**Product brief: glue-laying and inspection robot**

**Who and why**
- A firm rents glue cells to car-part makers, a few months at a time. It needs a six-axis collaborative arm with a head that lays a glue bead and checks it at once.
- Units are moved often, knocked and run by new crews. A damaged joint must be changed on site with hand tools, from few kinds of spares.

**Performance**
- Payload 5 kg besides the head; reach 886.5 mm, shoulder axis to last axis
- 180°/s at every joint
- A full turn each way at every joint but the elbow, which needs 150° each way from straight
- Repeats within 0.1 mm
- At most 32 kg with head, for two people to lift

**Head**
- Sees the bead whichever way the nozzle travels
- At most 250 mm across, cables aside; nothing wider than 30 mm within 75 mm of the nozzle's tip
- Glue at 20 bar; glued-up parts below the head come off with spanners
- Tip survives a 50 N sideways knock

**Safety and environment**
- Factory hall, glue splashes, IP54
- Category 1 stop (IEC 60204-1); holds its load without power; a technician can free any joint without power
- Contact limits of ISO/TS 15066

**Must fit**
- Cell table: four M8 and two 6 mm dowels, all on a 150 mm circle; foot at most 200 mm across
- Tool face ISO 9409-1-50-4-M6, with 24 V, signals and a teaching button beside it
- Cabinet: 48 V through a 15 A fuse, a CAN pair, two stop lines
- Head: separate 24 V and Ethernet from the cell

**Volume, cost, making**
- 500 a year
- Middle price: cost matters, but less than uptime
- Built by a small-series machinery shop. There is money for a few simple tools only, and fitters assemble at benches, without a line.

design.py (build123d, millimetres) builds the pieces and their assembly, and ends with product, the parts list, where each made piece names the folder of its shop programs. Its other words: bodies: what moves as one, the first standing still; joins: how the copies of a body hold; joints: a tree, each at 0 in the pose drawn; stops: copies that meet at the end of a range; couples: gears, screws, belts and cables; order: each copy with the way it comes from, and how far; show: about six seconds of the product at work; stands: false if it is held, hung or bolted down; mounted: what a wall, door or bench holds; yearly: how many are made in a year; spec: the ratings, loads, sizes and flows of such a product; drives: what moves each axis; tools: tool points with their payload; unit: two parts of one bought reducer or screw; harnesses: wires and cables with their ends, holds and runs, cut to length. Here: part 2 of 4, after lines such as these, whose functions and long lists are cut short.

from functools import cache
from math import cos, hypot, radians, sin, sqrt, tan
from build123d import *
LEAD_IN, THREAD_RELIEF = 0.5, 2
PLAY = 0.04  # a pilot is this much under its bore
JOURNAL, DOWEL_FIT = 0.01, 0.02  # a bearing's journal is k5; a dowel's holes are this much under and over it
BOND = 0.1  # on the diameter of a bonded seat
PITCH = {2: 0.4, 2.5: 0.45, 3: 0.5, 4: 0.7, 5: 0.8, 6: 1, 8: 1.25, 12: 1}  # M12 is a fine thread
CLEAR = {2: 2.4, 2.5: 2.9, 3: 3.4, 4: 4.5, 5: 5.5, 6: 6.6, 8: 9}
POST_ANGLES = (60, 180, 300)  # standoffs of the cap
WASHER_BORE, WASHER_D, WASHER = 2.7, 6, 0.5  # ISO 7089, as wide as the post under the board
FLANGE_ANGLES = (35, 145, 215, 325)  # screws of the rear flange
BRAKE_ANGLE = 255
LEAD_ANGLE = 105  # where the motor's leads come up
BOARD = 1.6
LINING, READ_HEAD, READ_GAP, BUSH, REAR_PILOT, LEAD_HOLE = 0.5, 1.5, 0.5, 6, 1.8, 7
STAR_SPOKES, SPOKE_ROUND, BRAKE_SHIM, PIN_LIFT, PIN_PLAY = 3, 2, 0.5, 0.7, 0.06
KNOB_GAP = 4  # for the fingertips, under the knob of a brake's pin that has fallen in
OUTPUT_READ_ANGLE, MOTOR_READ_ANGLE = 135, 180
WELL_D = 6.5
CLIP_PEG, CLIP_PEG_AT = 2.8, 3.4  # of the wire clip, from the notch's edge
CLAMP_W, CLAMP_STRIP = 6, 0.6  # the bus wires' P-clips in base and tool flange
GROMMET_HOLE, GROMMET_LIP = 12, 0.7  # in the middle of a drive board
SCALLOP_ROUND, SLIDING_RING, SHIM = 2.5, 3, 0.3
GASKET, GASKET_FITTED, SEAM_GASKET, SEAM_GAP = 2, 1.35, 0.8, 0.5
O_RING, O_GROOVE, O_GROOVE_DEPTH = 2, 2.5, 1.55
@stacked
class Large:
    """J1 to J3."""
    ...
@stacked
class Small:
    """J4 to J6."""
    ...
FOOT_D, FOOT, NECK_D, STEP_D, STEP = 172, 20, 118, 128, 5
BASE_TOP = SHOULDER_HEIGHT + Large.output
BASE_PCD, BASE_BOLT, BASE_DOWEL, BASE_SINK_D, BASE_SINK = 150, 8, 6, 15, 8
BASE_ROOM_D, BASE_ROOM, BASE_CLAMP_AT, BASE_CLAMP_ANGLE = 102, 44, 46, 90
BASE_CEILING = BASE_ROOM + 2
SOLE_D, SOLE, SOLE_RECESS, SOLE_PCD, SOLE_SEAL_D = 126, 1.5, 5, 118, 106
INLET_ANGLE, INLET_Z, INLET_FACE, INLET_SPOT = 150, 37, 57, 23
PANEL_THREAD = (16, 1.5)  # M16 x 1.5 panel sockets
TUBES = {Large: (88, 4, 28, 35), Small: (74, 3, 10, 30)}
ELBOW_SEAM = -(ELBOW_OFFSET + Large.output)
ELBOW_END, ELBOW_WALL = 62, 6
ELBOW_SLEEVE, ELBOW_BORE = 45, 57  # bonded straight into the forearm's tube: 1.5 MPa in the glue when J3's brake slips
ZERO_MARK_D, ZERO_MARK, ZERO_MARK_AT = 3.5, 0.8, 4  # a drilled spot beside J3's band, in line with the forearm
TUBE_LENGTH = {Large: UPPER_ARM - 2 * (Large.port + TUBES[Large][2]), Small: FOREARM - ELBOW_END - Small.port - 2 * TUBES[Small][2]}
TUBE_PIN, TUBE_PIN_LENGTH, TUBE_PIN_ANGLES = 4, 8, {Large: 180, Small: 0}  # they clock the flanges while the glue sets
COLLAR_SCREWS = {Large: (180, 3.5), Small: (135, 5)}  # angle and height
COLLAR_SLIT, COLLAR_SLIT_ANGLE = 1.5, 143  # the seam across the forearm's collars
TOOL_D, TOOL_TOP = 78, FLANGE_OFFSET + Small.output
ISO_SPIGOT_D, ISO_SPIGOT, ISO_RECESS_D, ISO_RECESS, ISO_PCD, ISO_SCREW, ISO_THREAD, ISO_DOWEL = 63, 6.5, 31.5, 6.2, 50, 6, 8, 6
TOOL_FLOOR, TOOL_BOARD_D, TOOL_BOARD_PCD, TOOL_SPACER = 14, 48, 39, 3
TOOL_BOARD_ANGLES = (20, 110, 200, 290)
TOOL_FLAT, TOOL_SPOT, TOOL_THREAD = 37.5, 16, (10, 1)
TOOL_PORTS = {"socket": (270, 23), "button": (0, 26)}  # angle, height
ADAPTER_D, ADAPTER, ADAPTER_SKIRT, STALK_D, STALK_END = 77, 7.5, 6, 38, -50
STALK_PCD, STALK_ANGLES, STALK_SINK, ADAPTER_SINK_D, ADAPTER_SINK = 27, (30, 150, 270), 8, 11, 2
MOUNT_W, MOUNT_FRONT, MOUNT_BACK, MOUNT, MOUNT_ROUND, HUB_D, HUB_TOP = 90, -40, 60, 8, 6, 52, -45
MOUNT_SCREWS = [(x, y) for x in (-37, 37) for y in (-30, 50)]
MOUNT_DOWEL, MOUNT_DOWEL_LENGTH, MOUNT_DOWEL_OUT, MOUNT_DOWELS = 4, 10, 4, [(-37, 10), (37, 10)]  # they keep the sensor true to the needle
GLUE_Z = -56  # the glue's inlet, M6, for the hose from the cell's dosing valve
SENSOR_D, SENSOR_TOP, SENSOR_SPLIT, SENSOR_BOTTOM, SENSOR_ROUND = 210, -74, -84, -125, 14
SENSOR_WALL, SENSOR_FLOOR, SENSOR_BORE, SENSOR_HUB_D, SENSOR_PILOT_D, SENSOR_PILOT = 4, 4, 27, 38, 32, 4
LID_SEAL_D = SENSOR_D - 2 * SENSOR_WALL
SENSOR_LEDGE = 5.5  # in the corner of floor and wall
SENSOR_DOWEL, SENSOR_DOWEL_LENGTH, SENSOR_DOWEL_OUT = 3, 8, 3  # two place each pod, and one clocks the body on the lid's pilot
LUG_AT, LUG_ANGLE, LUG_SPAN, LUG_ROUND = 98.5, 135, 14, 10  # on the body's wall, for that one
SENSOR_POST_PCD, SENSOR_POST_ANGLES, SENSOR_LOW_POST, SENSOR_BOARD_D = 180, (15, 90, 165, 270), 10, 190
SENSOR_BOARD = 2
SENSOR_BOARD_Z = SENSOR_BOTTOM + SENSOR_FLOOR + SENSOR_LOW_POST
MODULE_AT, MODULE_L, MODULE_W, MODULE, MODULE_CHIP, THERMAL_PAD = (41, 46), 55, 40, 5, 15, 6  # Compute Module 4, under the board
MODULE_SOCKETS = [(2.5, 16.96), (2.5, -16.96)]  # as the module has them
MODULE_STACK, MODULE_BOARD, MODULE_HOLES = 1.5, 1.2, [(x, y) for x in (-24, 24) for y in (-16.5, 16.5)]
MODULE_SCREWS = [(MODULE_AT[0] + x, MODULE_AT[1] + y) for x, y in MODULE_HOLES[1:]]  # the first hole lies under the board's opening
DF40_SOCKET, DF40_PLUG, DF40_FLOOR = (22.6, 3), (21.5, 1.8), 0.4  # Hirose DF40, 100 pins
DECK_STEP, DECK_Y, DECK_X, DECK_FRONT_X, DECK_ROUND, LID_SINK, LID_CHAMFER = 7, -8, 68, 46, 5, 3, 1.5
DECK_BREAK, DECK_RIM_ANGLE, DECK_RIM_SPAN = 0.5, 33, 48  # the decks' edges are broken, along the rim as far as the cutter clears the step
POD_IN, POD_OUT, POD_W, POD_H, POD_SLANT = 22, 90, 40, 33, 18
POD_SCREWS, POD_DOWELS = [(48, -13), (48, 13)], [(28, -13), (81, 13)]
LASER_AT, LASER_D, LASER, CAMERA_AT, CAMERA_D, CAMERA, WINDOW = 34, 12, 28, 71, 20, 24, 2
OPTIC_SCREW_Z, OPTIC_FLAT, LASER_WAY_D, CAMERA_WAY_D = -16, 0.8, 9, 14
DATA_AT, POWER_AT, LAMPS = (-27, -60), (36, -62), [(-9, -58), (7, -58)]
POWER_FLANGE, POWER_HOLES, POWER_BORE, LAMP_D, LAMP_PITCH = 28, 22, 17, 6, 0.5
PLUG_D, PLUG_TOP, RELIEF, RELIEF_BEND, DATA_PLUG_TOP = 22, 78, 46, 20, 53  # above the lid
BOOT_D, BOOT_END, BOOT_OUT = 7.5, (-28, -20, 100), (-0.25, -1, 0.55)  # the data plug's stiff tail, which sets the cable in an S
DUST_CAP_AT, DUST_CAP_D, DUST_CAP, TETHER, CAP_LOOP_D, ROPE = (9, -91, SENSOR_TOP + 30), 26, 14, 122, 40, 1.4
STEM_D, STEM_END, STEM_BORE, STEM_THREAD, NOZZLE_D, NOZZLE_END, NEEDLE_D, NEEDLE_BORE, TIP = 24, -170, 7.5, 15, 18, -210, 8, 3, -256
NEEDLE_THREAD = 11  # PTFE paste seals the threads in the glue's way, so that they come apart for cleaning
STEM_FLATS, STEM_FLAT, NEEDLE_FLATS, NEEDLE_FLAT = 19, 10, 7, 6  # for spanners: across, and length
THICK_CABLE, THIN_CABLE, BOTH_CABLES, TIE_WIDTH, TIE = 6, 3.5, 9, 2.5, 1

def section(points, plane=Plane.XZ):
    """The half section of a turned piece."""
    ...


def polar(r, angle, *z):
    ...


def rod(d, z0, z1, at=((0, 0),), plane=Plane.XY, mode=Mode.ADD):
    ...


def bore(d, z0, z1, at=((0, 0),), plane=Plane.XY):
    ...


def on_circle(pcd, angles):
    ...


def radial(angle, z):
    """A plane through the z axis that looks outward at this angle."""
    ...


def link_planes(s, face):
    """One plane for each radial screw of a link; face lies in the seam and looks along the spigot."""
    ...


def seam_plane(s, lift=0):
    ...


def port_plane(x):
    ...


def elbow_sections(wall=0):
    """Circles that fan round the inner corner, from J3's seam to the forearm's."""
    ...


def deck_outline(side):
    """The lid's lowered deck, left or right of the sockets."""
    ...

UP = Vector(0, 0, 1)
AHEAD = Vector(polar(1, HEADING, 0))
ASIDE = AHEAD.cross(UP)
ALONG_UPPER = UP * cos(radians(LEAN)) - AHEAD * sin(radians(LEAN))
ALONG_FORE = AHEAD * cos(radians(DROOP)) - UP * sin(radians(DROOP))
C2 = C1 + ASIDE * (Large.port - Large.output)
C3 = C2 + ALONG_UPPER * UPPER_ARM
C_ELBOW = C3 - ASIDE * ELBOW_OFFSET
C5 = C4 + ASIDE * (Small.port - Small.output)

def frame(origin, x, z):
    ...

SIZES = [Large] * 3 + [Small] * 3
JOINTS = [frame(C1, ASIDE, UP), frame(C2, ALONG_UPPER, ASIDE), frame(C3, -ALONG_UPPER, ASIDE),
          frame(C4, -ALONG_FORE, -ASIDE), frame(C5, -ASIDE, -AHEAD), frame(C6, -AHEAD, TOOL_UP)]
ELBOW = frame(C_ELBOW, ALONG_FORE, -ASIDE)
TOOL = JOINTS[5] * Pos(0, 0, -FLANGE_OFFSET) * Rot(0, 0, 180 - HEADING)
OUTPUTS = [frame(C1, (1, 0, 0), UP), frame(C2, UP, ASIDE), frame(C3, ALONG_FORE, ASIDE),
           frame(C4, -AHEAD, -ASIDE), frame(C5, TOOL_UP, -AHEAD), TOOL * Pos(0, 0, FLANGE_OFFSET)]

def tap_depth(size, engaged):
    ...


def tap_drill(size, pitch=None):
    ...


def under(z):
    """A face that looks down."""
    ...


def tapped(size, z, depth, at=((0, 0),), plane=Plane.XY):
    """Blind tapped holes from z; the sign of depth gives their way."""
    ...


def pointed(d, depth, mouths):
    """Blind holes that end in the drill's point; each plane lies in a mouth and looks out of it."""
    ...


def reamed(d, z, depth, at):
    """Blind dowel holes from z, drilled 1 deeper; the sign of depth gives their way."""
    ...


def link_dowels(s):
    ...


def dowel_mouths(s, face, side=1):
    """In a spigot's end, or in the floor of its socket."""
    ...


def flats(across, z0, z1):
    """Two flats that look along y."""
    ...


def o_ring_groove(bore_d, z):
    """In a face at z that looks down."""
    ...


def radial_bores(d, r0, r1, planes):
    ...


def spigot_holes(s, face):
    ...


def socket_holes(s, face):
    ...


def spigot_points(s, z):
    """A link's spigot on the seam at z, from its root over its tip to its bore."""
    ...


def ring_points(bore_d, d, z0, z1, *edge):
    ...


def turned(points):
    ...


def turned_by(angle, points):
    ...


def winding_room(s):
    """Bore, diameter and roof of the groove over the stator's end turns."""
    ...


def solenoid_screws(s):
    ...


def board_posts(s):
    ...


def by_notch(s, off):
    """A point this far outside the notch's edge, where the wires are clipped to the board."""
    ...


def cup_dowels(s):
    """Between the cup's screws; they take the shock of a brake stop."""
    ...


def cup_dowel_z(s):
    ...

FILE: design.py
def make_brake_lining(s):
    return turned(ring_points(s.shaft_d + 0.2, s.lining_d, 0, LINING))


def make_bearing_shim(s):
    """The gear's thrust goes through it into the rear flange one way, and into the front flange's shoulder the other."""
    return turned(ring_points(s.shoulder_d, s.bearing_d - 0.2, s.rear_shim, s.rear_shim + SHIM))


def make_circlip(s):
    with BuildPart() as part:
        with BuildSketch(Plane.XY.offset(s.clip_z)):
            Circle(s.shaft_d / 2 + 2.5)
            Circle(s.clip_groove / 2, mode=Mode.SUBTRACT)
            Rectangle(s.shaft_d, 2, align=(Align.MIN, Align.CENTER), mode=Mode.SUBTRACT)
            with Locations(*[(s.shaft_d / 2 + 0.7, y) for y in (-2.5, 2.5)]):
                Circle(0.75, mode=Mode.SUBTRACT)
        extrude(amount=s.clip)
    return part.part


def ring_screw_plane(s):
    return radial(90, s.ring_screw_z)


def make_motor_ring(s):
    """It slides on as far as the circlip, and its set screw bears on one of the shaft's flats."""
    inner, low = (s.shaft_d + JOURNAL + DOWEL_FIT) / 2, s.clip_z + s.clip
    with BuildPart() as part:
        revolve(section([(inner, low, 0.3), (s.outer_ring_d / 2, low), (s.outer_ring_d / 2, s.ring_top), (s.inner_ring_d / 2 + 0.5, s.ring_top),
                         (s.inner_ring_d / 2 + 0.5, s.shaft_end), (inner, s.shaft_end)]), Axis.Z)
        radial_bores(s.ring_screw, s.flats / 2, s.outer_ring_d / 2, [ring_screw_plane(s)])
    return part.part


def make_output_ring(s):
    return turned(ring_points(s.tube_seat, s.inner_ring_d, s.ring_top - s.ring, s.ring_top))


def read_heads(s):
    """Radius and angle of the heads. Two face each other across the output's ring and are latched together: a side shift of the ring
    in its bush reads as equal and opposite turns, and drops out of their mean. The third reads the motor's ring."""
    return [(s.tube_d / 2 + 2.5, OUTPUT_READ_ANGLE + half) for half in (0, 180)] + [(s.outer_ring_d / 2 - 1, MOTOR_READ_ANGLE)]


def make_read_head():
    with BuildPart() as part:
        Box(3, 4, READ_HEAD, align=(Align.CENTER, Align.CENTER, Align.MAX))
    return part.part


def make_lead_bush():
    """Lines the hole that the motor's leads pass."""
    r = LEAD_HOLE / 2
    return turned([(r - 0.6, -5), (r + 0.2, -5, 0.3), (r + 0.2, 0), (r + 0.7, 0), (r + 0.7, 0.5), (r - 0.6, 0.5)])


def make_grommet(s):
    """Slit; it grips the bus wires in the middle of a drive board, so that their twist doesn't reach the plug."""
    inner, groove, lip = s.bundle / 2, GROMMET_HOLE / 2 + 0.1, GROMMET_HOLE / 2 + GROMMET_LIP
    return turned([(inner, -1, 0.4), (lip, -1, 0.4), (lip, 0), (groove, 0), (groove, BOARD), (lip, BOARD), (lip, BOARD + 1, 0.4), (inner, BOARD + 1, 0.4)])


def make_wire_clip(s):
    """Its eye is at the origin, and its split peg snaps into the board at +x."""
    peg = s.bundle / 2 + 0.3 + CLIP_PEG_AT
    with BuildPart() as part:
        with BuildSketch():
            Circle(s.bundle / 2 + 1)
            with Locations((peg / 2, 0)):
                SlotCenterToCenter(peg, CLIP_PEG + 0.6)
            Circle(s.bundle / 2, mode=Mode.SUBTRACT)
            Rectangle(0.8, s.bundle, align=(Align.CENTER, Align.MIN), mode=Mode.SUBTRACT)
        extrude(amount=3)
        rod(CLIP_PEG - 0.2, -BOARD, 0, [(peg, 0)])
        with Locations((peg, 0, -BOARD)):
            Cone(CLIP_PEG / 2 - 0.4, CLIP_PEG / 2 + 0.35, 1.6, align=(Align.CENTER, Align.CENTER, Align.MAX))
            Box(CLIP_PEG + 1, 0.9, 2 * BOARD, mode=Mode.SUBTRACT)
    return part.part


def clamp_reach(s):
    return s.bundle / 2 + 4


def make_cable_clamp(s, screw_d):
    """A P-clip: its eye runs along y over the origin, and its screw stands at +x."""
    r, reach = s.bundle / 2 + CLAMP_STRIP, clamp_reach(s)
    with BuildPart() as part:
        with BuildSketch(Plane.XZ):
            Rectangle(reach + CLAMP_W / 2, 2 * CLAMP_STRIP, align=(Align.MIN, Align.MIN))
            with Locations((0, r)):
                Circle(r)
                Circle(s.bundle / 2, mode=Mode.SUBTRACT)
        extrude(amount=CLAMP_W / 2, both=True)
        bore(CLEAR[screw_d], 0, 2 * CLAMP_STRIP, [(reach, 0)])
    return part.part


def make_solenoid(s):
    """Drawn on +x; its foot stands outside the pin's collar."""
    leg, top = s.pin_at + s.catch_d / 2 + 0.5, s.coil_z + s.coil_height
    with BuildPart() as part:
        extrude(section([(leg, s.deck), (leg + 3, s.deck), (leg + 3, s.coil_z + 4), (s.pin_at + s.coil / 2, s.coil_z + 4), (s.pin_at + s.coil / 2, top),
                         (s.pin_at - s.coil / 2, top), (s.pin_at - s.coil / 2, s.coil_z), (leg, s.coil_z)]), s.coil / 2, both=True)
        with Locations((leg, 0, s.deck)):
            Box(s.foot_at + 3.5 - leg, 14, 2, align=(Align.MIN, Align.CENTER, Align.MIN))
        bore(CLEAR[2.5], s.deck, s.deck + 2, turned_by(-BRAKE_ANGLE, solenoid_screws(s)))
        bore(s.pin_d, s.coil_z, top, [(s.pin_at, 0)])
        bore(s.pin_d + 2.1, s.coil_z + 7 - s.stroke, top - 3, [(s.pin_at, 0)])
    return part.part


def make_brake_pin(s):
    """Drawn lifted, as the running robot holds it. With the cap off, a pull on its knob frees the brake without power.
    Its collar catches the spokes, and its tail runs past their tips in the rear flange, so that it is borne on both sides of the star."""
    top = s.coil_z + s.coil_height
    knob = top + s.stroke + KNOB_GAP
    with BuildPart() as part:
        rod(s.pin_d - PIN_PLAY, winding_room(s)[2] + s.stroke, knob, [(s.pin_at, 0)])
        rod(s.catch_d, s.catch_z, s.coil_z - 0.3, [(s.pin_at, 0)])
        rod(s.pin_d + 2, s.coil_z + 7, top - 3, [(s.pin_at, 0)])
        rod(s.coil - 1, knob, knob + s.pin_d / 2, [(s.pin_at, 0)])
    return part.part


# ---------------------------------------------------------------- base
def base_points():
    return [(SOLE_D / 2 + 0.5, 0, LEAD_IN), (FOOT_D / 2, 0, LEAD_IN), (FOOT_D / 2, FOOT, 2), (STEP_D / 2, FOOT), (STEP_D / 2, FOOT + STEP, 2),
            (NECK_D / 2, FOOT + STEP), (NECK_D / 2, BASE_TOP, LEAD_IN), *spigot_points(Large, BASE_TOP), (Large.spigot_bore / 2, BASE_CEILING, 1),
            (BASE_ROOM_D / 2, BASE_CEILING), (BASE_ROOM_D / 2, SOLE_RECESS, LEAD_IN), (SOLE_D / 2 + 0.5, SOLE_RECESS)]


def make_base():
    with BuildPart() as part:
        revolve(section(base_points()), Axis.Z)
        bore(CLEAR[BASE_BOLT], 0, FOOT, on_circle(BASE_PCD, 4))
        bore(BASE_SINK_D, FOOT - BASE_SINK, FOOT, on_circle(BASE_PCD, 4))
        bore(BASE_DOWEL, 0, 8, on_circle(BASE_PCD, (0, 180)))
        bore(BASE_DOWEL - 0.2, 0, 9, on_circle(BASE_PCD, (0, 180)))
        tapped(3, SOLE_RECESS, tap_depth(3, 8 - SOLE), on_circle(SOLE_PCD, 4))
        tapped(3, BASE_CEILING, tap_depth(3, 5), [polar(BASE_CLAMP_AT, BASE_CLAMP_ANGLE)])
        o_ring_groove(SOLE_SEAL_D, SOLE_RECESS)
        radial_bores(PANEL_THREAD[0], BASE_ROOM_D / 2 - 2, NECK_D / 2, [radial(INLET_ANGLE, INLET_Z)])
        radial_bores(INLET_SPOT, INLET_FACE, NECK_D / 2 + 1, [radial(INLET_ANGLE, INLET_Z)])
        spigot_holes(Large, Plane.XY.offset(BASE_TOP))
    return part.part


def make_sole_plate():
    with BuildPart() as part:
        rod(SOLE_D, 0, SOLE)
        bore(CLEAR[3], 0, SOLE, on_circle(SOLE_PCD, 4))
    return part.part


def make_panel_socket(thread, length, across, barrel_d, barrel, pins=4):
    """A socket that is screwed into a wall at z = 0, by two flats on its round flange."""
    with BuildPart() as part:
        revolve(section([(0, 0), (across / 2 + 0.7, 0), (across / 2 + 0.7, 3, LEAD_IN), (0, 3)]), Axis.Z)
        flats(across, 0, 3)
        rod(thread, -length, 0)
        rod(barrel_d, 3, barrel)
        bore(barrel_d - 2.5, barrel - 2, barrel)
        bore(barrel_d / 10, barrel - 5, barrel, on_circle(barrel_d / 2.5, pins))
    return part.part


# ---------------------------------------------------------------- upper arm, elbow, forearm
def tube_points(s):
    d, wall = TUBES[s][:2]
    return ring_points(d - 2 * wall, d, 0, TUBE_LENGTH[s], LEAD_IN)


def tube_pin_plane(s):
    """In the middle of a flange's sleeve."""
    _, _, collar, sleeve = TUBES[s]
    return radial(TUBE_PIN_ANGLES[s], collar + sleeve / 2)


def tube_pin_holes(s):
    half = TUBES[s][3] / 2
    return [radial(TUBE_PIN_ANGLES[s], z) for z in (half, TUBE_LENGTH[s] - half)]


def make_tube(s):
    with BuildPart() as part:
        revolve(section(tube_points(s)), Axis.Z)
        radial_bores(TUBE_PIN - DOWEL_FIT, 0, TUBES[s][0] / 2, tube_pin_holes(s))
    return part.part


def tube_flange_points(s):
    d, wall, collar, sleeve = TUBES[s]
    r, floor = d / 2 - wall - BOND, s.spigot + SEAM_GAP
    if s is Large:
        outside, inside = [(s.rim_d / 2, 0, LEAD_IN), (s.rim_d / 2, s.band - 0.5), (d / 2, collar)], [(r - 4, collar - 2), (s.spigot_bore / 2, floor)]
    else:
        outside, inside = [(s.rim_d / 2, 0), (s.rim_d / 2, collar)], [(r - 4, floor + 4), (s.spigot_bore / 2, floor + 4), (s.spigot_bore / 2, floor)]
    return [(s.spigot_d / 2, 0, LEAD_IN), *outside, (r, collar), (r, collar + sleeve, 1), (r - 4, collar + sleeve, LEAD_IN), *inside, (s.spigot_d / 2, floor)]


def make_tube_flange(s):
    with BuildPart() as part:
        revolve(section(tube_flange_points(s)), Axis.Z)
        socket_holes(s, Plane.XY)
        radial_bores(2.5, s.spigot_d / 2 - 1, s.rim_d / 2 + 1, [radial(*COLLAR_SCREWS[s])])
        pointed(s.link_dowel + DOWEL_FIT, s.link_dowel_length / 2, dowel_mouths(s, Plane.XY, -1))
        radial_bores(TUBE_PIN + DOWEL_FIT, 0, TUBES[s][0] / 2, [tube_pin_plane(s)])
    return part.part


def make_seam_gasket(s):
    """Lies between a spigot's end and the floor of a tube's flange."""
    with BuildPart() as part:
        rod(s.spigot_d - 1, 0, SEAM_GASKET)
        bore(s.spigot_bore + 1, 0, SEAM_GASKET)
        bore(s.link_dowel, 0, SEAM_GASKET, link_dowels(s))
    return part.part


def upper_collar_points():
    """Outside and inside of the cone over the flange's screws."""
    d, _, collar, _ = TUBES[Large]
    r, rim = Large.port_d / 2, Large.rim_d / 2
    return ([(r + 0.2, 0), (r, Large.band), (d / 2 + 2, collar)],
            [(d / 2 + 0.35, collar), (d / 2 + 0.4, collar - 0.6), (rim + 0.35, Large.band - 0.9), (rim + 0.45, 0)])


def make_upper_collar():
    outside, inside = upper_collar_points()
    with BuildPart() as part:
        revolve(section(outside + inside), Axis.Z)
        radial_bores(CLEAR[2.5], Large.rim_d / 2 - 1, Large.port_d / 2 + 1, [radial(*COLLAR_SCREWS[Large])])
    return part.part


def fore_collar_points():
    return ring_points(Small.rim_d + 0.3, Small.port_d, 0, TUBES[Small][2])


def make_fore_collar():
    with BuildPart() as part:
        revolve(section(fore_collar_points()), Axis.Z)
        radial_bores(CLEAR[2.5], Small.rim_d / 2 - 1, Small.port_d / 2 + 1, [radial(*COLLAR_SCREWS[Small])])
        with BuildSketch():
            with PolarLocations(Small.rim_d / 2, 1, COLLAR_SLIT_ANGLE):
                Rectangle(2 * (Small.port_d - Small.rim_d), COLLAR_SLIT)
        extrude(amount=TUBES[Small][2], mode=Mode.SUBTRACT)
    return part.part


ELBOW_FACES = {Large: under(ELBOW_SEAM), Small: port_plane(ELBOW_END)}
ZERO_MARK_PLANE = radial(0, ELBOW_SEAM + ZERO_MARK_AT).offset(Large.port_d / 2 + 0.2)


@cache
def elbow_room(past=0):
    with BuildPart() as part:
        loft(elbow_sections(ELBOW_WALL))
        for face in ELBOW_FACES.values():
            split(bisect_by=face.offset(-ELBOW_WALL), keep=Keep.BOTTOM)
        rod(Large.spigot_bore, -ELBOW_WALL - 1, Large.spigot + past, plane=ELBOW_FACES[Large])
        rod(ELBOW_BORE, -ELBOW_WALL - 1, TUBES[Small][2] + ELBOW_SLEEVE + past, plane=ELBOW_FACES[Small])
    return part.part


def elbow_sleeve_points():
    """The collar's seat, the shoulder for the forearm's tube, and the sleeve inside it."""
    d, wall, collar, _ = TUBES[Small]
    r, tip = d / 2 - wall - BOND, collar + ELBOW_SLEEVE
    return [(0, 0), (d / 2, 0), (d / 2, collar), (r, collar), (r, tip, 1), (0, tip)]


def on_elbow(plane):
    return Plane(ELBOW_FACES[Small].location * plane.location)


def make_elbow():
    with BuildPart() as part:
        loft(elbow_sections())
        add(ELBOW_FACES[Large].location * turned([*spigot_points(Large, 0)[:2], (0, Large.spigot), (0, 0)]))
        add(ELBOW_FACES[Small].location * turned(elbow_sleeve_points()))
        add(elbow_room(), mode=Mode.SUBTRACT)
        spigot_holes(Large, ELBOW_FACES[Large])
        radial_bores(2.5, 0, Small.port_d / 2, [on_elbow(radial(*COLLAR_SCREWS[Small]))])
        radial_bores(TUBE_PIN + DOWEL_FIT, 0, Small.port_d / 2, [on_elbow(tube_pin_plane(Small))])
        pointed(ZERO_MARK_D, ZERO_MARK, [ZERO_MARK_PLANE])
    return part.part


# ---------------------------------------------------------------- tool flange
def tool_flange_points():
    return [(0, ISO_RECESS), (ISO_RECESS_D / 2, ISO_RECESS), (ISO_RECESS_D / 2, 0, 1), (ISO_SPIGOT_D / 2, 0, 1), (ISO_SPIGOT_D / 2, ISO_SPIGOT),
            (TOOL_D / 2, ISO_SPIGOT, 1), (TOOL_D / 2, TOOL_TOP, LEAD_IN), *spigot_points(Small, TOOL_TOP), (Small.spigot_bore / 2, TOOL_FLOOR), (0, TOOL_FLOOR)]


def make_tool_flange():
    ports = [radial(*port) for port in TOOL_PORTS.values()]
    with BuildPart() as part:
        revolve(section(tool_flange_points()), Axis.Z)
        tapped(ISO_SCREW, 0, ISO_THREAD, on_circle(ISO_PCD, 4))
        bore(ISO_DOWEL, 0, ISO_RECESS, on_circle(ISO_PCD, [90]))
        bore(ISO_DOWEL - 0.2, 0, ISO_RECESS + 1, on_circle(ISO_PCD, [90]))
        tapped(2.5, TOOL_FLOOR, -tap_depth(2.5, 10 - TOOL_SPACER - BOARD), on_circle(TOOL_BOARD_PCD, TOOL_BOARD_ANGLES))
        radial_bores(TOOL_THREAD[0], Small.spigot_bore / 2 - 2, TOOL_D / 2, ports)
        radial_bores(TOOL_SPOT, TOOL_FLAT, TOOL_D / 2 + 1, ports)
        spigot_holes(Small, Plane.XY.offset(TOOL_TOP))
    return part.part


def make_tool_board():
    with BuildPart() as part:
        rod(TOOL_BOARD_D, 0, BOARD)
        bore(2.7, 0, BOARD, on_circle(TOOL_BOARD_PCD, TOOL_BOARD_ANGLES))
    return part.part


def make_teach_button():
    return turned([(0, -12), (5, -12), (5, 0), (7, 0), (7, 5, 1), (4.5, 5), (4.5, 10, 1), (0, 10)])


# ---------------------------------------------------------------- inspection head
def adapter_points():
    stalk = (STALK_D - PLAY) / 2
    return [(0, STALK_END), (stalk, STALK_END, LEAD_IN), (stalk, -ADAPTER), (ADAPTER_D / 2, -ADAPTER, 4), (ADAPTER_D / 2, ADAPTER_SKIRT, LEAD_IN),
            ((ISO_SPIGOT_D + PLAY) / 2, ADAPTER_SKIRT, LEAD_IN), ((ISO_SPIGOT_D + PLAY) / 2, 0), (0, 0)]


def make_adapter():
    with BuildPart() as part:
        revolve(section(adapter_points()), Axis.Z)
        bore(CLEAR[ISO_SCREW], -ADAPTER, 0, on_circle(ISO_PCD, 4))
        bore(ADAPTER_SINK_D, -ADAPTER, ADAPTER_SINK - ADAPTER, on_circle(ISO_PCD, 4))
        bore(ISO_DOWEL - DOWEL_FIT, -ADAPTER, 0, on_circle(ISO_PCD, [90]))
        tapped(5, STALK_END, tap_depth(5, 9), on_circle(STALK_PCD, STALK_ANGLES))
    return part.part


def mount_outline():
    with BuildSketch(Plane.XY.offset(SENSOR_TOP)) as sketch:
        with Locations((0, (MOUNT_FRONT + MOUNT_BACK) / 2)):
            RectangleRounded(MOUNT_W, MOUNT_BACK - MOUNT_FRONT, MOUNT_ROUND)
    return sketch.sketch


def make_sensor_mount():
    with BuildPart() as part:
        extrude(mount_outline(), MOUNT)
        rod(HUB_D, SENSOR_TOP, HUB_TOP)
        revolve(section([(0, STALK_END), (STALK_D / 2, STALK_END), (STALK_D / 2, HUB_TOP - LEAD_IN), (STALK_D / 2 + LEAD_IN, HUB_TOP), (0, HUB_TOP)]), Axis.Z, mode=Mode.SUBTRACT)
        bore(CLEAR[5], SENSOR_TOP, HUB_TOP, MOUNT_SCREWS + on_circle(STALK_PCD, STALK_ANGLES))
        bore(9.5, SENSOR_TOP, SENSOR_TOP + STALK_SINK, on_circle(STALK_PCD, STALK_ANGLES))
        reamed(MOUNT_DOWEL + DOWEL_FIT, SENSOR_TOP, MOUNT_DOWEL_OUT + 0.5, MOUNT_DOWELS)
        tapped(12, SENSOR_TOP, tap_depth(12, STEM_THREAD))
        bore(tap_drill(6), 0, HUB_D / 2, plane=radial(90, GLUE_Z))
        bore(6, HUB_D / 2 - 10, HUB_D / 2, plane=radial(90, GLUE_Z))
    return part.part


def round_the_sensor(points):
    return [p for angle in (0, 90, 180, 270) for p in turned_by(angle, points)]


def sensor_body_points():
    """The outside; its lower corner is rounded."""
    pilot = (SENSOR_PILOT_D - PLAY) / 2
    return [(SENSOR_BORE / 2, SENSOR_BOTTOM, LEAD_IN), (SENSOR_D / 2, SENSOR_BOTTOM), (SENSOR_D / 2, SENSOR_SPLIT, LEAD_IN), (pilot, SENSOR_SPLIT),
            (pilot, SENSOR_SPLIT + SENSOR_PILOT, LEAD_IN), (SENSOR_BORE / 2, SENSOR_SPLIT + SENSOR_PILOT)]


def make_sensor_body():
    floor, wall = SENSOR_BOTTOM + SENSOR_FLOOR, SENSOR_D / 2 - SENSOR_WALL
    with BuildPart() as part:
        revolve(section(sensor_body_points()), Axis.Z)
        fillet(part.edges().filter_by(GeomType.CIRCLE).group_by(Axis.Z)[0].sort_by(SortBy.RADIUS)[-1], SENSOR_ROUND)
        revolve(section(ring_points(SENSOR_HUB_D, 2 * (wall - SENSOR_LEDGE), floor, SENSOR_SPLIT)), Axis.Z, mode=Mode.SUBTRACT)
        with BuildSketch(Plane.XY.offset(floor + SENSOR_LEDGE)):
            with BuildLine(mode=Mode.PRIVATE):
                arc = CenterArc((0, 0), wall - LUG_ROUND, LUG_ANGLE + LUG_SPAN / 2, 360 - LUG_SPAN)
            SlotArc(arc, 2 * LUG_ROUND)
        extrude(amount=SENSOR_SPLIT - floor - SENSOR_LEDGE, dir=(0, 0, 1), mode=Mode.SUBTRACT)
        reamed(SENSOR_DOWEL - DOWEL_FIT, SENSOR_SPLIT, SENSOR_DOWEL_OUT - SENSOR_DOWEL_LENGTH, [polar(LUG_AT, LUG_ANGLE)])
        bore(SENSOR_DOWEL + DOWEL_FIT, SENSOR_BOTTOM, floor, round_the_sensor(POD_DOWELS))
        bore(CLEAR[4], SENSOR_BOTTOM, floor, round_the_sensor(POD_SCREWS))
        bore(LASER_WAY_D, SENSOR_BOTTOM, floor, round_the_sensor([(LASER_AT, 0)]))
        bore(CAMERA_WAY_D, SENSOR_BOTTOM, floor, round_the_sensor([(CAMERA_AT, 0)]))
        bore(3, SENSOR_BOTTOM, floor, on_circle(SENSOR_POST_PCD, SENSOR_POST_ANGLES))
    return part.part


def deck(side):
    with BuildSketch(Plane.XY.offset(SENSOR_TOP - DECK_STEP)) as sketch:
        Polygon(*deck_outline(side), align=None)
        fillet(sketch.vertices().sort_by_distance((side * DECK_X, DECK_Y))[0], DECK_ROUND)
    return sketch.sketch


def deck_rim(side):
    """The angle at which the chamfer on a deck's rim starts."""
    return 270 + side * (90 - DECK_RIM_ANGLE) - DECK_RIM_SPAN / 2


def sensor_lid_points():
    """The rebate in its bore takes the O-ring round the body's pilot."""
    inner, outer, rebate = SENSOR_PILOT_D / 2, SENSOR_D / 2, SENSOR_SPLIT + O_GROOVE_DEPTH
    return [(inner + O_GROOVE, SENSOR_SPLIT), (outer, SENSOR_SPLIT, LEAD_IN), (outer, SENSOR_TOP, LID_CHAMFER), (inner, SENSOR_TOP, LEAD_IN),
            (inner, rebate), (inner + O_GROOVE, rebate)]


POWER_SCREWS = [(POWER_AT[0] + i * POWER_HOLES / 2, POWER_AT[1] + j * POWER_HOLES / 2) for i in (-1, 1) for j in (-1, 1)]

def make_sensor_lid():
    r, z = SENSOR_D / 2, SENSOR_TOP - DECK_STEP
    with BuildPart() as part:
        revolve(section(sensor_lid_points()), Axis.Z)
        for side in (1, -1):
            extrude(deck(side), DECK_STEP, dir=(0, 0, 1), mode=Mode.SUBTRACT)
        chamfer([edge for edge in part.edges().group_by(Axis.Z)[-1] if edge.geom_type == GeomType.LINE or edge.radius < 2 * DECK_ROUND], DECK_BREAK)
        for side in (1, -1):
            corner = section([(r - DECK_BREAK, z), (r + 1, z - DECK_BREAK - 1), (r + 1, z)], Plane.XZ.rotated((0, 0, deck_rim(side))))
            revolve(corner, Axis.Z, DECK_RIM_SPAN, mode=Mode.SUBTRACT)
        for d, at in ((5, MOUNT_SCREWS), (2.5, POWER_SCREWS), (POWER_BORE, [POWER_AT]), (PANEL_THREAD[0], [DATA_AT]), (LAMP_D, LAMPS),
                      (CLEAR[3], on_circle(SENSOR_POST_PCD, SENSOR_POST_ANGLES))):
            bore(d, SENSOR_SPLIT, SENSOR_TOP, at)
        bore(WELL_D, SENSOR_TOP - LID_SINK, SENSOR_TOP, on_circle(SENSOR_POST_PCD, SENSOR_POST_ANGLES))
        reamed(MOUNT_DOWEL - DOWEL_FIT, SENSOR_TOP, MOUNT_DOWEL_OUT - MOUNT_DOWEL_LENGTH, MOUNT_DOWELS)
        reamed(SENSOR_DOWEL + DOWEL_FIT, SENSOR_SPLIT, SENSOR_DOWEL_OUT + 0.5, [polar(LUG_AT, LUG_ANGLE)])
        o_ring_groove(LID_SEAL_D, SENSOR_SPLIT)
    return part.part


CAMERA_PLANE = Plane((CAMERA_AT, 0, 0), x_dir=(cos(radians(POD_SLANT)), 0, -sin(radians(POD_SLANT))), z_dir=(sin(radians(POD_SLANT)), 0, cos(radians(POD_SLANT))))
CAMERA_BACK, LASER_BACK = -5, -3  # where their bores end
OPTIC_SCREWS = [(LASER_AT, LASER_D), (CAMERA_AT + OPTIC_SCREW_Z * tan(radians(POD_SLANT)), CAMERA_D)]


def optic_screw_plane(x):
    return Plane((x, 0, OPTIC_SCREW_Z), x_dir=(1, 0, 0), z_dir=(0, 1, 0))


def make_optics_pod():
    """A laser looks straight down, and a camera slants in toward its line."""
    with BuildPart() as part:
        extrude(section([(POD_IN, -POD_H), (POD_OUT - POD_H * tan(radians(POD_SLANT)), -POD_H), (POD_OUT, 0), (POD_IN, 0)]), POD_W / 2, both=True)
        bore(LASER_D, -POD_H, LASER_BACK, [(LASER_AT, 0)])
        bore(LASER_WAY_D, -POD_H, 0, [(LASER_AT, 0)])
        bore(CAMERA_D, -2 * POD_H, CAMERA_BACK, plane=CAMERA_PLANE)
        bore(CAMERA_WAY_D, CAMERA_BACK, 5, plane=CAMERA_PLANE)
        tapped(4, 0, -tap_depth(4, 8), POD_SCREWS)
        reamed(SENSOR_DOWEL - DOWEL_FIT, 0, SENSOR_DOWEL_OUT - SENSOR_DOWEL_LENGTH, POD_DOWELS)
        radial_bores(4, 0, POD_W / 2, [optic_screw_plane(x) for x, _ in OPTIC_SCREWS])
    return part.part


def make_optic(d, length):
    """A laser or a camera in its barrel, which looks down from z = 0. Its line, or its rows, stand square to the flat that the set screw bears on."""
    with BuildPart() as part:
        revolve(section([(0, -length + 2), (d / 4, -length + 2), (d / 3, -length), (d / 2 - 0.03, -length), (d / 2 - 0.03, 0, LEAD_IN), (0, 0)]), Axis.Z)
        with Locations((0, d / 2, -length / 2)):
            Box(d, 2 * OPTIC_FLAT, length / 2, mode=Mode.SUBTRACT)
    return part.part


def make_window(d):
    return turned([(0, 0), ((d - BOND) / 2, 0), ((d - BOND) / 2, WINDOW), (0, WINDOW)])


def make_sensor_board():
    with BuildPart() as part:
        rod(SENSOR_BOARD_D, 0, SENSOR_BOARD)
        bore(2 * LASER_AT + LASER_D, 0, SENSOR_BOARD)
        bore(CAMERA_D, 0, SENSOR_BOARD, round_the_sensor([(CAMERA_AT + 2, 0)]))
        bore(3.2, 0, SENSOR_BOARD, on_circle(SENSOR_POST_PCD, SENSOR_POST_ANGLES))
        bore(2.7, 0, SENSOR_BOARD, MODULE_SCREWS)
    return part.part


def make_module_socket():
    """It hangs from z = 0."""
    with BuildPart() as part:
        Box(*DF40_SOCKET, MODULE_STACK, align=(Align.CENTER, Align.CENTER, Align.MAX))
        with Locations((0, 0, -DF40_FLOOR)):
            Box(*DF40_PLUG, MODULE_STACK, align=(Align.CENTER, Align.CENTER, Align.MAX), mode=Mode.SUBTRACT)
    return part.part


def make_compute_module():
    """Two plugs, its board and its processor, under the carrier's face at z = 0. Screws on spacers hold it in its sockets."""
    with BuildPart() as part:
        with BuildSketch(Plane.XY.offset(-MODULE_STACK)):
            RectangleRounded(MODULE_L, MODULE_W, 3.5)
        extrude(amount=-MODULE_BOARD)
        bore(2.7, -MODULE, 0, MODULE_HOLES)
        with Locations(*[(*at, -DF40_FLOOR) for at in MODULE_SOCKETS]):
            Box(*DF40_PLUG, MODULE_STACK, align=(Align.CENTER, Align.CENTER, Align.MAX))
        with Locations((0, 0, -MODULE)):
            Box(MODULE_CHIP, MODULE_CHIP, MODULE / 2, align=(Align.CENTER, Align.CENTER, Align.MIN))
    return part.part


def make_thermal_pad():
    """It covers the module between its screws, and leads its heat into the body's floor."""
    with BuildPart() as part:
        Box(MODULE_W, MODULE_W, THERMAL_PAD, align=(Align.CENTER, Align.CENTER, Align.MIN))
    return part.part


def make_lamp():
    return turned([(0, -12), (LAMP_D / 2, -12), (LAMP_D / 2, 0), (4.5, 0), (4.5, 1), (3.5, 2.5), (1.5, 3.5), (0, 3.5)])


def knurl(d, z0, z1):
    """A straight knurl, with a flute for each millimetre of its diameter."""
    bore(1.4, z0, z1, on_circle(d + 0.6, d))


def make_data_plug():
    """M12: coupling nut and shell, both knurled."""
    with BuildPart() as part:
        revolve(section([(0, 13), (6, 13), (6, 4), (8, 4, 0.5), (8, 15), (7, 15), (7, 16), (8, 16), (8, 25), (7.3, 25), (7.3, 27), (8, 27), (8, 42, 0.5), (0, 42)]), Axis.Z)
        knurl(16, 6, 14)
        knurl(16, 29, 38)
    return part.part


def make_data_boot():
    with BuildPart() as part:
        revolve(section([(0, 42), (7, 42), (7, 49), (4.5, DATA_PLUG_TOP), (0, DATA_PLUG_TOP)]), Axis.Z)
        with BuildLine():
            Spline((0, 0, DATA_PLUG_TOP), BOOT_END, tangents=[(0, 0, 1), Vector(BOOT_OUT).normalized()], tangent_scalars=(1.4, 0.9))
        with BuildSketch(Plane.XY.offset(DATA_PLUG_TOP)):
            Circle(BOOT_D / 2)
        sweep()
    return part.part


def make_power_socket():
    with BuildPart() as part:
        with BuildSketch():
            RectangleRounded(POWER_FLANGE, POWER_FLANGE, 3)
            with GridLocations(POWER_HOLES, POWER_HOLES, 2, 2):
                Circle(CLEAR[2.5] / 2, mode=Mode.SUBTRACT)
        extrude(amount=2)
        rod(POWER_BORE - 0.4, -11, 0)
        rod(18, 2, 20)
        bore(15, 12, 20)
    return part.part


RELIEF_RADIUS = RELIEF / radians(RELIEF_BEND)
RELIEF_END = (-RELIEF_RADIUS * (1 - cos(radians(RELIEF_BEND))), PLUG_TOP + RELIEF_RADIUS * sin(radians(RELIEF_BEND)))


def make_power_plug():
    """Knurled coupling ring, fluted shell, and the spring sleeve that bends with the cable."""
    r = PLUG_D / 2
    with BuildPart() as part:
        revolve(section([(0, 20), (9, 20), (9, 12), (r + 2, 12, 1), (r + 2, 32, 2), (r - 1, 32), (r - 1, 43), (r, 43), (r, PLUG_TOP - 10),
                         (7, PLUG_TOP - 5), (7, PLUG_TOP), (0, PLUG_TOP)]), Axis.Z)
        knurl(PLUG_D + 4, 17, 29)
        bore(4, 45, PLUG_TOP, on_circle(PLUG_D + 2.5, 8))
        with BuildSketch(Plane.XY.offset(PLUG_TOP)):
            Circle(4)
        revolve(axis=Axis((-RELIEF_RADIUS, 0, PLUG_TOP), (0, -1, 0)), revolution_arc=RELIEF_BEND)
    return part.part


def make_dust_cap():
    """The power socket's cap, with a stud for its tether."""
    r = DUST_CAP_D / 2
    return turned([(0, DUST_CAP - 3), (9, DUST_CAP - 3), (9, 0), (r, 0, 0.5), (r, 3), (r - 1, 3), (r - 1, 6), (r, 6), (r, DUST_CAP, 1.5), (1.5, DUST_CAP),
                   (1.5, DUST_CAP + 4.5), (3, DUST_CAP + 4.5), (3, DUST_CAP + 6, 0.5), (0, DUST_CAP + 6)])


def make_tether():
    """Wire rope that hangs from z = 0: eye, two ferrules, loop and end eye."""
    with BuildPart() as part:
        with BuildSketch(Plane.XZ):
            with Locations((0, 0), (0, -TETHER)):
                Circle(3)
            with Locations((0, 18 - TETHER)):
                Ellipse(3, 8)
                Ellipse(1.8, 6.6, mode=Mode.SUBTRACT)
            with Locations((0, 6.5 - TETHER)):
                Rectangle(3, 9)
            with Locations((0, 0), (0, -TETHER)):
                Circle(1.55, mode=Mode.SUBTRACT)
        extrude(amount=0.8, both=True)
        rod(ROPE, 25.2 - TETHER, -2.2)
        rod(4, -38, -18)
        rod(3.5, 28 - TETHER, 42 - TETHER)
    return part.part


def make_cap_loop():
    """The loop of wire rope round the dust cap."""
    with BuildPart() as part:
        Torus(CAP_LOOP_D / 2, ROPE / 2)
    return part.part


CAP_TIE_Z = 41  # above the lid


def make_cap_tie():
    """A figure of eight round the plug's waist and the dust cap's groove; its origin is the plug's, on the lid."""
    cap = Vector(DUST_CAP_AT) - Vector(*POWER_AT, SENSOR_TOP) - Vector(0, 4.5, 0)
    waist, groove = PLUG_D / 2 - 1, DUST_CAP_D / 2 - 1
    with BuildPart() as part:
        revolve(section(ring_points(2 * waist, 2 * waist + 3, CAP_TIE_Z - 1.2, CAP_TIE_Z + 1.2)), Axis.Z)
        with BuildSketch(Plane(cap, z_dir=(0, 1, 0))):
            Circle(groove + 2.5)
            Circle(groove, mode=Mode.SUBTRACT)
        extrude(amount=1.2, both=True)
        start, end = Vector(polar(waist + 0.9, 240, CAP_TIE_Z)), cap + Vector(1, 0, 1).normalized() * (groove + 2)
        rod(1.6, 0, (end - start).length, plane=Plane(start, z_dir=end - start))
    return part.part


def tie_eye(d, bundle, angle, skew):
    """It stands on the tie at this angle and looks along the bundle, which runs askew to the tube."""
    return Rot(0, 0, angle) * Pos((d + bundle) / 2 + 1.3 * TIE, 0, 0) * Rot(skew, 0, 0)


def make_cable_tie(d, head_angle, eyes):
    """Round a tube of this diameter, with a twisted turn round each bundle."""
    with BuildPart() as part:
        with BuildSketch():
            with PolarLocations(d / 2 + 2.3, 1, head_angle):
                Rectangle(4, 5)
            Circle(d / 2 + TIE)
            Circle(d / 2, mode=Mode.SUBTRACT)
        extrude(amount=TIE_WIDTH / 2, both=True)
        for bundle, angle, skew in eyes.values():
            add(tie_eye(d, bundle, angle, skew) * turned(ring_points(bundle, bundle + 2 * TIE, -TIE_WIDTH / 2, TIE_WIDTH / 2)))
    return part.part


def stud_points(size, z, length):
    """A male thread that stands on z, with a lead-in at its end."""
    return [(size / 2, z), (size / 2, z + length, 0.7 * PITCH[size])]


def thread_relief(size, z):
    """Diameter, start and end of the groove under a male thread."""
    return size - 1.4 * PITCH[size], z, z + THREAD_RELIEF


def relieved(points, size, z):
    d, z0, z1 = thread_relief(size, z)
    revolve(section(points), Axis.Z)
    revolve(section(ring_points(d, size + 1, z0, z1)), Axis.Z, mode=Mode.SUBTRACT)


def stem_points():
    return [(STEM_BORE / 2, STEM_END), (STEM_D / 2, STEM_END, LEAD_IN), (STEM_D / 2, SENSOR_TOP, LEAD_IN), *stud_points(12, SENSOR_TOP, STEM_THREAD),
            (STEM_BORE / 2, SENSOR_TOP + STEM_THREAD)]


def make_nozzle_stem():
    with BuildPart() as part:
        relieved(stem_points(), 12, SENSOR_TOP)
        tapped(12, STEM_END, tap_depth(12, STEM_THREAD))
        flats(STEM_FLATS, STEM_END, STEM_END + STEM_FLAT)
    return part.part


def nozzle_points():
    return [(tap_drill(6) / 2, NOZZLE_END), (NOZZLE_D / 2, NOZZLE_END, 3), (STEM_D / 2, STEM_END - STEM_FLAT), (STEM_D / 2, STEM_END, LEAD_IN),
            *stud_points(12, STEM_END, STEM_THREAD), (tap_drill(6) / 2, STEM_END + STEM_THREAD)]


def make_nozzle():
    with BuildPart() as part:
        relieved(nozzle_points(), 12, STEM_END)
        bore(6, NOZZLE_END, NOZZLE_END + tap_depth(6, NEEDLE_THREAD))
        flats(STEM_FLATS, STEM_END - STEM_FLAT, STEM_END)
    return part.part


def needle_points():
    return [(NEEDLE_BORE / 2, TIP), (NEEDLE_BORE / 2 + 1, TIP), (NEEDLE_D / 2, TIP + 8), (NEEDLE_D / 2, NOZZLE_END), *stud_points(6, NOZZLE_END, NEEDLE_THREAD),
            (NEEDLE_BORE / 2, NOZZLE_END + NEEDLE_THREAD)]


def make_needle():
    with BuildPart() as part:
        relieved(needle_points(), 6, NOZZLE_END)
        flats(NEEDLE_FLATS, NOZZLE_END - NEEDLE_FLAT, NOZZLE_END)
    return part.part


# ---------------------------------------------------------------- where every copy stands
FLIP = Rot(180, 0, 0)


def places(points, z, flip=False):
    return [Pos(*at, z) * FLIP if flip else Pos(*at, z) for at in points]


def link_screw_places(s, face):
    return [plane.offset(s.link_seat).location for plane in link_planes(s, face)]


def link_dowel_places(s, seam):
    return places(link_dowels(s), seam + s.spigot - s.link_dowel_length / 2)


def joint_layout(s):
    """Each piece of a joint: what carries it (housing, output, rotor, brake star or brake pin), and its places."""
    one = [Pos()]
    bearings = [Pos(0, 0, s.front_bearing), Pos(0, 0, s.rear_bearing)]
    posts = on_circle(s.post_pcd, POST_ANGLES)
    return {
        "housing": {**dict.fromkeys(("housing", "cap", "stator", "bearing shim", "rear flange", "front flange", "gear case", "circular spline",
                                     "output bearing outer", "sliding ring"), one),
                    "shaft seal": [Pos(0, 0, s.seal_z)],
                    "cap gasket": [seam_plane(s).location],
                    "rotor bearing outer": bearings,
                    "rear screw": places(on_circle(s.rear_pcd, FLANGE_ANGLES), s.deck),
                    "gear screw": places(on_circle(s.gear_pcd, s.gear_screws), s.gear_seat),
                    "bearing screw": places(on_circle(s.roller_pcd, s.roller_screws), s.roller_seat, True),
                    "lead bush": [Pos(polar(s.lead_at, LEAD_ANGLE, s.deck))],
                    "solenoid": [Rot(0, 0, BRAKE_ANGLE)],
                    "solenoid screw": places(solenoid_screws(s), s.deck + 2),
                    "standoff": places(posts, s.deck),
                    "board post": places(board_posts(s), s.deck),
                    "drive board": [Pos(0, 0, s.board_z)],
                    "board washer": places(board_posts(s), s.board_top),
                    "board screw": places(board_posts(s), s.board_top + WASHER),
                    "read head": [Rot(0, 0, angle) * Pos(r, 0, s.board_z) for r, angle in read_heads(s)],
                    "wire clip": [Pos(*by_notch(s, -s.bundle / 2 - 0.3), s.board_top) * Rot(0, 0, s.clip_angle)],
                    "cap screw": places(posts, s.well + s.cap_wall)},
        "output": {**dict.fromkeys(("output flange", "cable tube", "mouth bush", "output bearing inner", "flexspline", "output encoder ring", "band"), one),
                   "cup dowel": places(cup_dowels(s), cup_dowel_z(s)),
                   "cup clamp": [Pos(0, 0, s.roller_back + s.cup_boss)],
                   "cup screw": places(on_circle(s.cup_pcd, s.cup_screws), s.roller_back + s.cup_boss + s.clamp),
                   "output screw": places(on_circle(s.out_pcd, s.out_screws), s.socket_floor, True),
                   "dowel": places(on_circle(s.out_pcd, [0]), s.socket_floor),
                   "tube nut": [Pos(0, 0, s.socket_floor - s.nut)],
                   "link dowel": link_dowel_places(s, s.output),
                   "link screw": link_screw_places(s, Plane.XY.offset(s.output))},
        "rotor": {**dict.fromkeys(("rotor shaft", "rotor", "wave generator", "bush", "friction ring", "disc spring", "brake shim", "circlip", "motor encoder ring"), one),
                  "inner seal": [Pos(0, 0, s.gear_front - 1 - s.seal_width)],
                  "brake lining": [Pos(0, 0, s.star_z - LINING), Pos(0, 0, s.star_z + s.star)],
                  "pressure plate": [Pos(0, 0, s.plate_z)],
                  "encoder set screw": [ring_screw_plane(s).offset(s.flats / 2 + 2 * s.ring_screw).location],
                  "rotor bearing inner": bearings},
        "star": {"brake star": [Pos(0, 0, s.star_z)]},
        "brake": {"brake pin": [Rot(0, 0, BRAKE_ANGLE)]}}


LINKS = ["base", "shoulder", "upper arm", "forearm", "wrist 1", "wrist 2", "tool"]
AXES = ["J1", "J2", "J3", "J4", "J5", "J6"]
HOUSED_IN = [LINKS[k] for k in (1, 2, 2, 3, 4, 5)]
OUTPUT_TO = [LINKS[k] for k in (0, 1, 3, 4, 5, 6)]
PLACES, BODIES = {}, {link: [] for link in LINKS}


def stand(piece, body, where, local=(Pos(),)):
    """Enters copies of a piece, and gives their names."""
    known = PLACES.setdefault(piece, [])
    names = [f"{piece}-{len(known) + k + 1}" for k in range(len(local))]
    known += [where * at for at in local]
    BODIES.setdefault(body, []).extend(names)
    return names


J = [{} for _ in AXES]  # the copies of each joint, by role
for k, s in enumerate(SIZES):
    for carrier, roles in joint_layout(s).items():
        body = {"housing": HOUSED_IN[k], "output": OUTPUT_TO[k]}.get(carrier, f"{AXES[k]} {carrier}")
        for role, local in roles.items():
            J[k][role] = stand(f"{s.name} {role}", body, (OUTPUTS if carrier == "output" else JOINTS)[k], local)
    # The thinner wires of the wrist's bus begin in J3's cable tube.
    J[k]["grommet"] = stand("Large grommet" if k < 2 else "Small grommet", HOUSED_IN[k], JOINTS[k] * Pos(0, 0, s.board_z))

INLET = radial(INLET_ANGLE, INLET_Z).offset(INLET_FACE).location
stand("Base", "base", Pos())
stand("Sole plate", "base", Pos(0, 0, SOLE_RECESS - SOLE))
stand("Sole O-ring", "base", Pos(0, 0, SOLE_RECESS + O_GROOVE_DEPTH / 2))
stand("Sole screw", "base", Pos(), places(on_circle(SOLE_PCD, 4), SOLE_RECESS - SOLE, True))
stand("Base socket", "base", INLET)
BASE_CLAMP = Rot(0, 0, BASE_CLAMP_ANGLE) * Pos(BASE_CLAMP_AT - clamp_reach(Large), 0, BASE_CEILING) * FLIP
stand("Base cable clamp", "base", BASE_CLAMP)
stand("Base clamp screw", "base", BASE_CLAMP * Pos(clamp_reach(Large), 0, 2 * CLAMP_STRIP))

TUBE_ENDS = {Large: [JOINTS[k] * port_plane(Large.port).location for k in (1, 2)],
             Small: [ELBOW * ELBOW_FACES[Small].location, JOINTS[3] * port_plane(Small.port).location]}
FLANGED_ENDS = {Large: TUBE_ENDS[Large], Small: TUBE_ENDS[Small][1:]}
TUBE_SCREWS, TUBE_DOWELS, TUBE_PINS = {}, {}, {}
for s, link in ((Large, "upper arm"), (Small, "forearm")):
    stand(f"{link.capitalize()} tube", link, TUBE_ENDS[s][0] * Pos(0, 0, TUBES[s][2]))
    stand(f"{link.capitalize()} flange", link, Pos(), FLANGED_ENDS[s])
    stand(f"{link.capitalize()} collar", link, Pos(), TUBE_ENDS[s])
    TUBE_SCREWS[s] = [stand(f"{s.name} link screw", link, end, link_screw_places(s, Plane.XY)) for end in FLANGED_ENDS[s]]
    TUBE_DOWELS[s] = [stand(f"{s.name} link dowel", link, end, link_dowel_places(s, 0)) for end in FLANGED_ENDS[s]]
    TUBE_PINS[s] = stand("Tube pin", link, Pos(), [end * tube_pin_plane(s).offset(TUBES[s][0] / 2 - TUBE_PIN_LENGTH - 0.1).location for end in TUBE_ENDS[s]])
    stand(f"{link.capitalize()} gasket", link, Pos(), [end * Pos(0, 0, s.spigot + (SEAM_GAP - SEAM_GASKET) / 2) for end in FLANGED_ENDS[s]])
    stand("Collar screw", link, Pos(), [end * radial(*COLLAR_SCREWS[s]).offset(s.port_d / 2 + 0.15 * (s is Large)).location for end in TUBE_ENDS[s]])
stand("Elbow", "forearm", ELBOW)
# The dowels that are pressed into each piece with a spigot
SPIGOT_DOWELS = {"Base-1": J[0]["link dowel"], "Elbow-1": J[2]["link dowel"], "Tool flange-1": J[5]["link dowel"],
                 **{j["housing"][0]: dowels for j, dowels in zip(J, (J[1]["link dowel"], *TUBE_DOWELS[Large], *TUBE_DOWELS[Small], J[3]["link dowel"], J[4]["link dowel"]))}}

PODS = [Rot(0, 0, angle) * Pos(0, 0, SENSOR_BOTTOM) for angle in (0, 90, 180, 270)]
SENSOR_POSTS = on_circle(SENSOR_POST_PCD, SENSOR_POST_ANGLES)
TOOL_POSTS = on_circle(TOOL_BOARD_PCD, TOOL_BOARD_ANGLES)
TOOL_CLAMP = Rot(0, 0, TOOL_BOARD_ANGLES[1]) * Pos(TOOL_BOARD_PCD / 2 - clamp_reach(Small), 0, TOOL_FLOOR + TOOL_SPACER + BOARD)
for piece, local in {
        **dict.fromkeys(("Tool flange", "Adapter", "Sensor mount", "Sensor body", "Sensor lid", "Nozzle stem", "Nozzle", "Needle"), [Pos()]),
        "Tool board": [Pos(0, 0, TOOL_FLOOR + TOOL_SPACER)],
        "Tool board spacer": places(TOOL_POSTS, TOOL_FLOOR),
        "Tool cable clamp": [TOOL_CLAMP],
        "Tool board screw": [Pos(*at, TOOL_CLAMP.position.Z + 2 * CLAMP_STRIP * (k == 1)) for k, at in enumerate(TOOL_POSTS)],
        "Tool socket": [radial(*TOOL_PORTS["socket"]).offset(TOOL_FLAT).location],
        "Teach button": [radial(*TOOL_PORTS["button"]).offset(TOOL_FLAT).location],
        "Adapter screw": places(on_circle(ISO_PCD, 4), ADAPTER_SINK - ADAPTER, True),
        "Adapter dowel": places(on_circle(ISO_PCD, [90]), -6),
        "Stalk screw": places(on_circle(STALK_PCD, STALK_ANGLES), SENSOR_TOP + STALK_SINK, True),
        "Mount screw": places(MOUNT_SCREWS, SENSOR_TOP + MOUNT),
        "Mount dowel": places(MOUNT_DOWELS, SENSOR_TOP + MOUNT_DOWEL_OUT - MOUNT_DOWEL_LENGTH),
        "Lid dowel": places([polar(LUG_AT, LUG_ANGLE)], SENSOR_SPLIT + SENSOR_DOWEL_OUT - SENSOR_DOWEL_LENGTH),
        "Optics pod": PODS,
        "Pod dowel": places(round_the_sensor(POD_DOWELS), SENSOR_BOTTOM + SENSOR_DOWEL_OUT - SENSOR_DOWEL_LENGTH),
        "Pod screw": places(round_the_sensor(POD_SCREWS), SENSOR_BOTTOM + SENSOR_FLOOR),
        "Laser": [pod * Pos(LASER_AT, 0, LASER_BACK) for pod in PODS],
        "Laser window": [pod * Pos(LASER_AT, 0, LASER_BACK - LASER - WINDOW) for pod in PODS],
        "Camera": [pod * CAMERA_PLANE.offset(CAMERA_BACK).location for pod in PODS],
        "Camera window": [pod * CAMERA_PLANE.offset(CAMERA_BACK - CAMERA - WINDOW).location for pod in PODS],
        "Optics set screw": [pod * optic_screw_plane(x).offset(d / 2 - OPTIC_FLAT + 8).location for pod in PODS for x, d in OPTIC_SCREWS],
        "Sensor board": [Pos(0, 0, SENSOR_BOARD_Z)],
        "Module socket": [Pos(*MODULE_AT) * at for at in places(MODULE_SOCKETS, SENSOR_BOARD_Z)],
        "Compute module": places([MODULE_AT], SENSOR_BOARD_Z),
        "Module spacer": places(MODULE_SCREWS, SENSOR_BOARD_Z - MODULE_STACK),
        "Module screw": places(MODULE_SCREWS, SENSOR_BOARD_Z - MODULE_STACK - MODULE_BOARD, True),
        "Module nut": places(MODULE_SCREWS, SENSOR_BOARD_Z + SENSOR_BOARD),
        "Thermal pad": places([MODULE_AT], SENSOR_BOTTOM + SENSOR_FLOOR),
        "Sensor board standoff": places(SENSOR_POSTS, SENSOR_BOTTOM + SENSOR_FLOOR),
        "Sensor lid standoff": places(SENSOR_POSTS, SENSOR_BOARD_Z + SENSOR_BOARD),
        **dict.fromkeys(("Lid O-ring", "Hub O-ring"), [Pos(0, 0, SENSOR_SPLIT + O_GROOVE_DEPTH / 2)]),
        "Lid screw": places(SENSOR_POSTS, SENSOR_TOP - LID_SINK),
        "Lamp": places(LAMPS, SENSOR_TOP),
        **dict.fromkeys(("Data socket", "Data plug", "Data plug boot"), places([DATA_AT], SENSOR_TOP)),
        **dict.fromkeys(("Power socket", "Power plug", "Cap tie"), places([POWER_AT], SENSOR_TOP)),
        "Power socket screw": places(POWER_SCREWS, SENSOR_TOP + 2),
        "Dust cap": [Pos(DUST_CAP_AT) * Rot(90, 0, 0)],
        "Cap loop": [Pos(DUST_CAP_AT) * Rot(90, 0, 0) * Pos(polar((CAP_LOOP_D - ROPE - DUST_CAP_D) / 2, 290, DUST_CAP - 5))],
        "Tether": [Pos(DUST_CAP_AT) * Pos(0, -DUST_CAP - 3.7, 0)]}.items():
    stand(piece, "tool", TOOL, local)

TIES = {"Upper arm tie": frame((C2 + C3) / 2 + ALONG_UPPER * 32, ASIDE, ALONG_UPPER),
        "Forearm tie": frame(C_ELBOW + ALONG_FORE * 84, ASIDE, ALONG_FORE),
        "Forearm end tie": frame(C_ELBOW + ALONG_FORE * 290, ASIDE, ALONG_FORE),
        "Wrist tie": frame(C5 + AHEAD * 43, -UP, AHEAD)}
# The tube's diameter, the angle of the tie's head, and its grips on the sensor's cables: diameter, angle and skew
TIE_SIZES = {"Upper arm tie": (TUBES[Large][0], 60, {"arm data": (THICK_CABLE, -140, 35), "arm supply": (THIN_CABLE, -152, 35)}),
             "Forearm tie": (TUBES[Small][0], 222, {"elbow": (BOTH_CABLES, -68, -18)}),
             "Forearm end tie": (TUBES[Small][0], 165, {"forearm": (BOTH_CABLES, -35, -10)}),
             "Wrist tie": (Small.d, 0, {"wrist top": (BOTH_CABLES, -150, -66), "wrist bottom": (BOTH_CABLES, -20, 66)})}
for (piece, where), link in zip(TIES.items(), ("upper arm", "forearm", "forearm", "wrist 1")):
    stand(piece, link, where)


def copies(piece, shape):
    return [at * shape for at in PLACES[piece]]


def every(piece):
    return [f"{piece}-{k + 1}" for k in range(len(PLACES[piece]))]


def place_of(copy):
    piece, _, number = copy.rpartition("-")
    return PLACES[piece][int(number) - 1]


def point(where, *xyz):
    return [round(v, 4) for v in (where * Pos(*xyz)).position]


def way(where, *xyz):
    return [round(v, 7) for v in (where * Pos(*xyz)).position - where.position]


# ---------------------------------------------------------------- the list of pieces
WHITE, BLACK, ANODISED, BRIGHT = "#f1eee9 paint", "#17171b plastic", "#17171b anodised aluminium", "aluminium"
AL, CAST = "aluminium 6061-T6", "aluminium A356"


def thread(d, start, end, pitch=None, male=False):
    return {"male": male, "d": d, "pitch": pitch or PITCH[d], "from": list(start), "to": list(end)}


def axial_thread(d, z0, z1, pitch=None, male=False):
    return thread(d, (0, 0, z0), (0, 0, z1), pitch, male)


def made(material, finish, **more):
    return {"material": material, "finish": finish, **more}


def bought(name, grams, finish="steel", material="steel", **more):
    return {"bought": name, "grams": grams, "finish": finish, "material": material, **more}


# Screws in the joints are class 12.9, and all screws go in with thread locker
def screw(size, length, finish="blackened steel"):
    return {"bought": f"ISO4762 M{size}x{length}", "finish": finish}


def standoff(length, stud=6):
    return bought(f"hexagon standoff M3x{length} male-female", round(0.3 + 0.15 * length, 1), "brass", "brass",
                  threads=[axial_thread(3, 0, -stud, male=True), axial_thread(3, length, length - 7.5)])
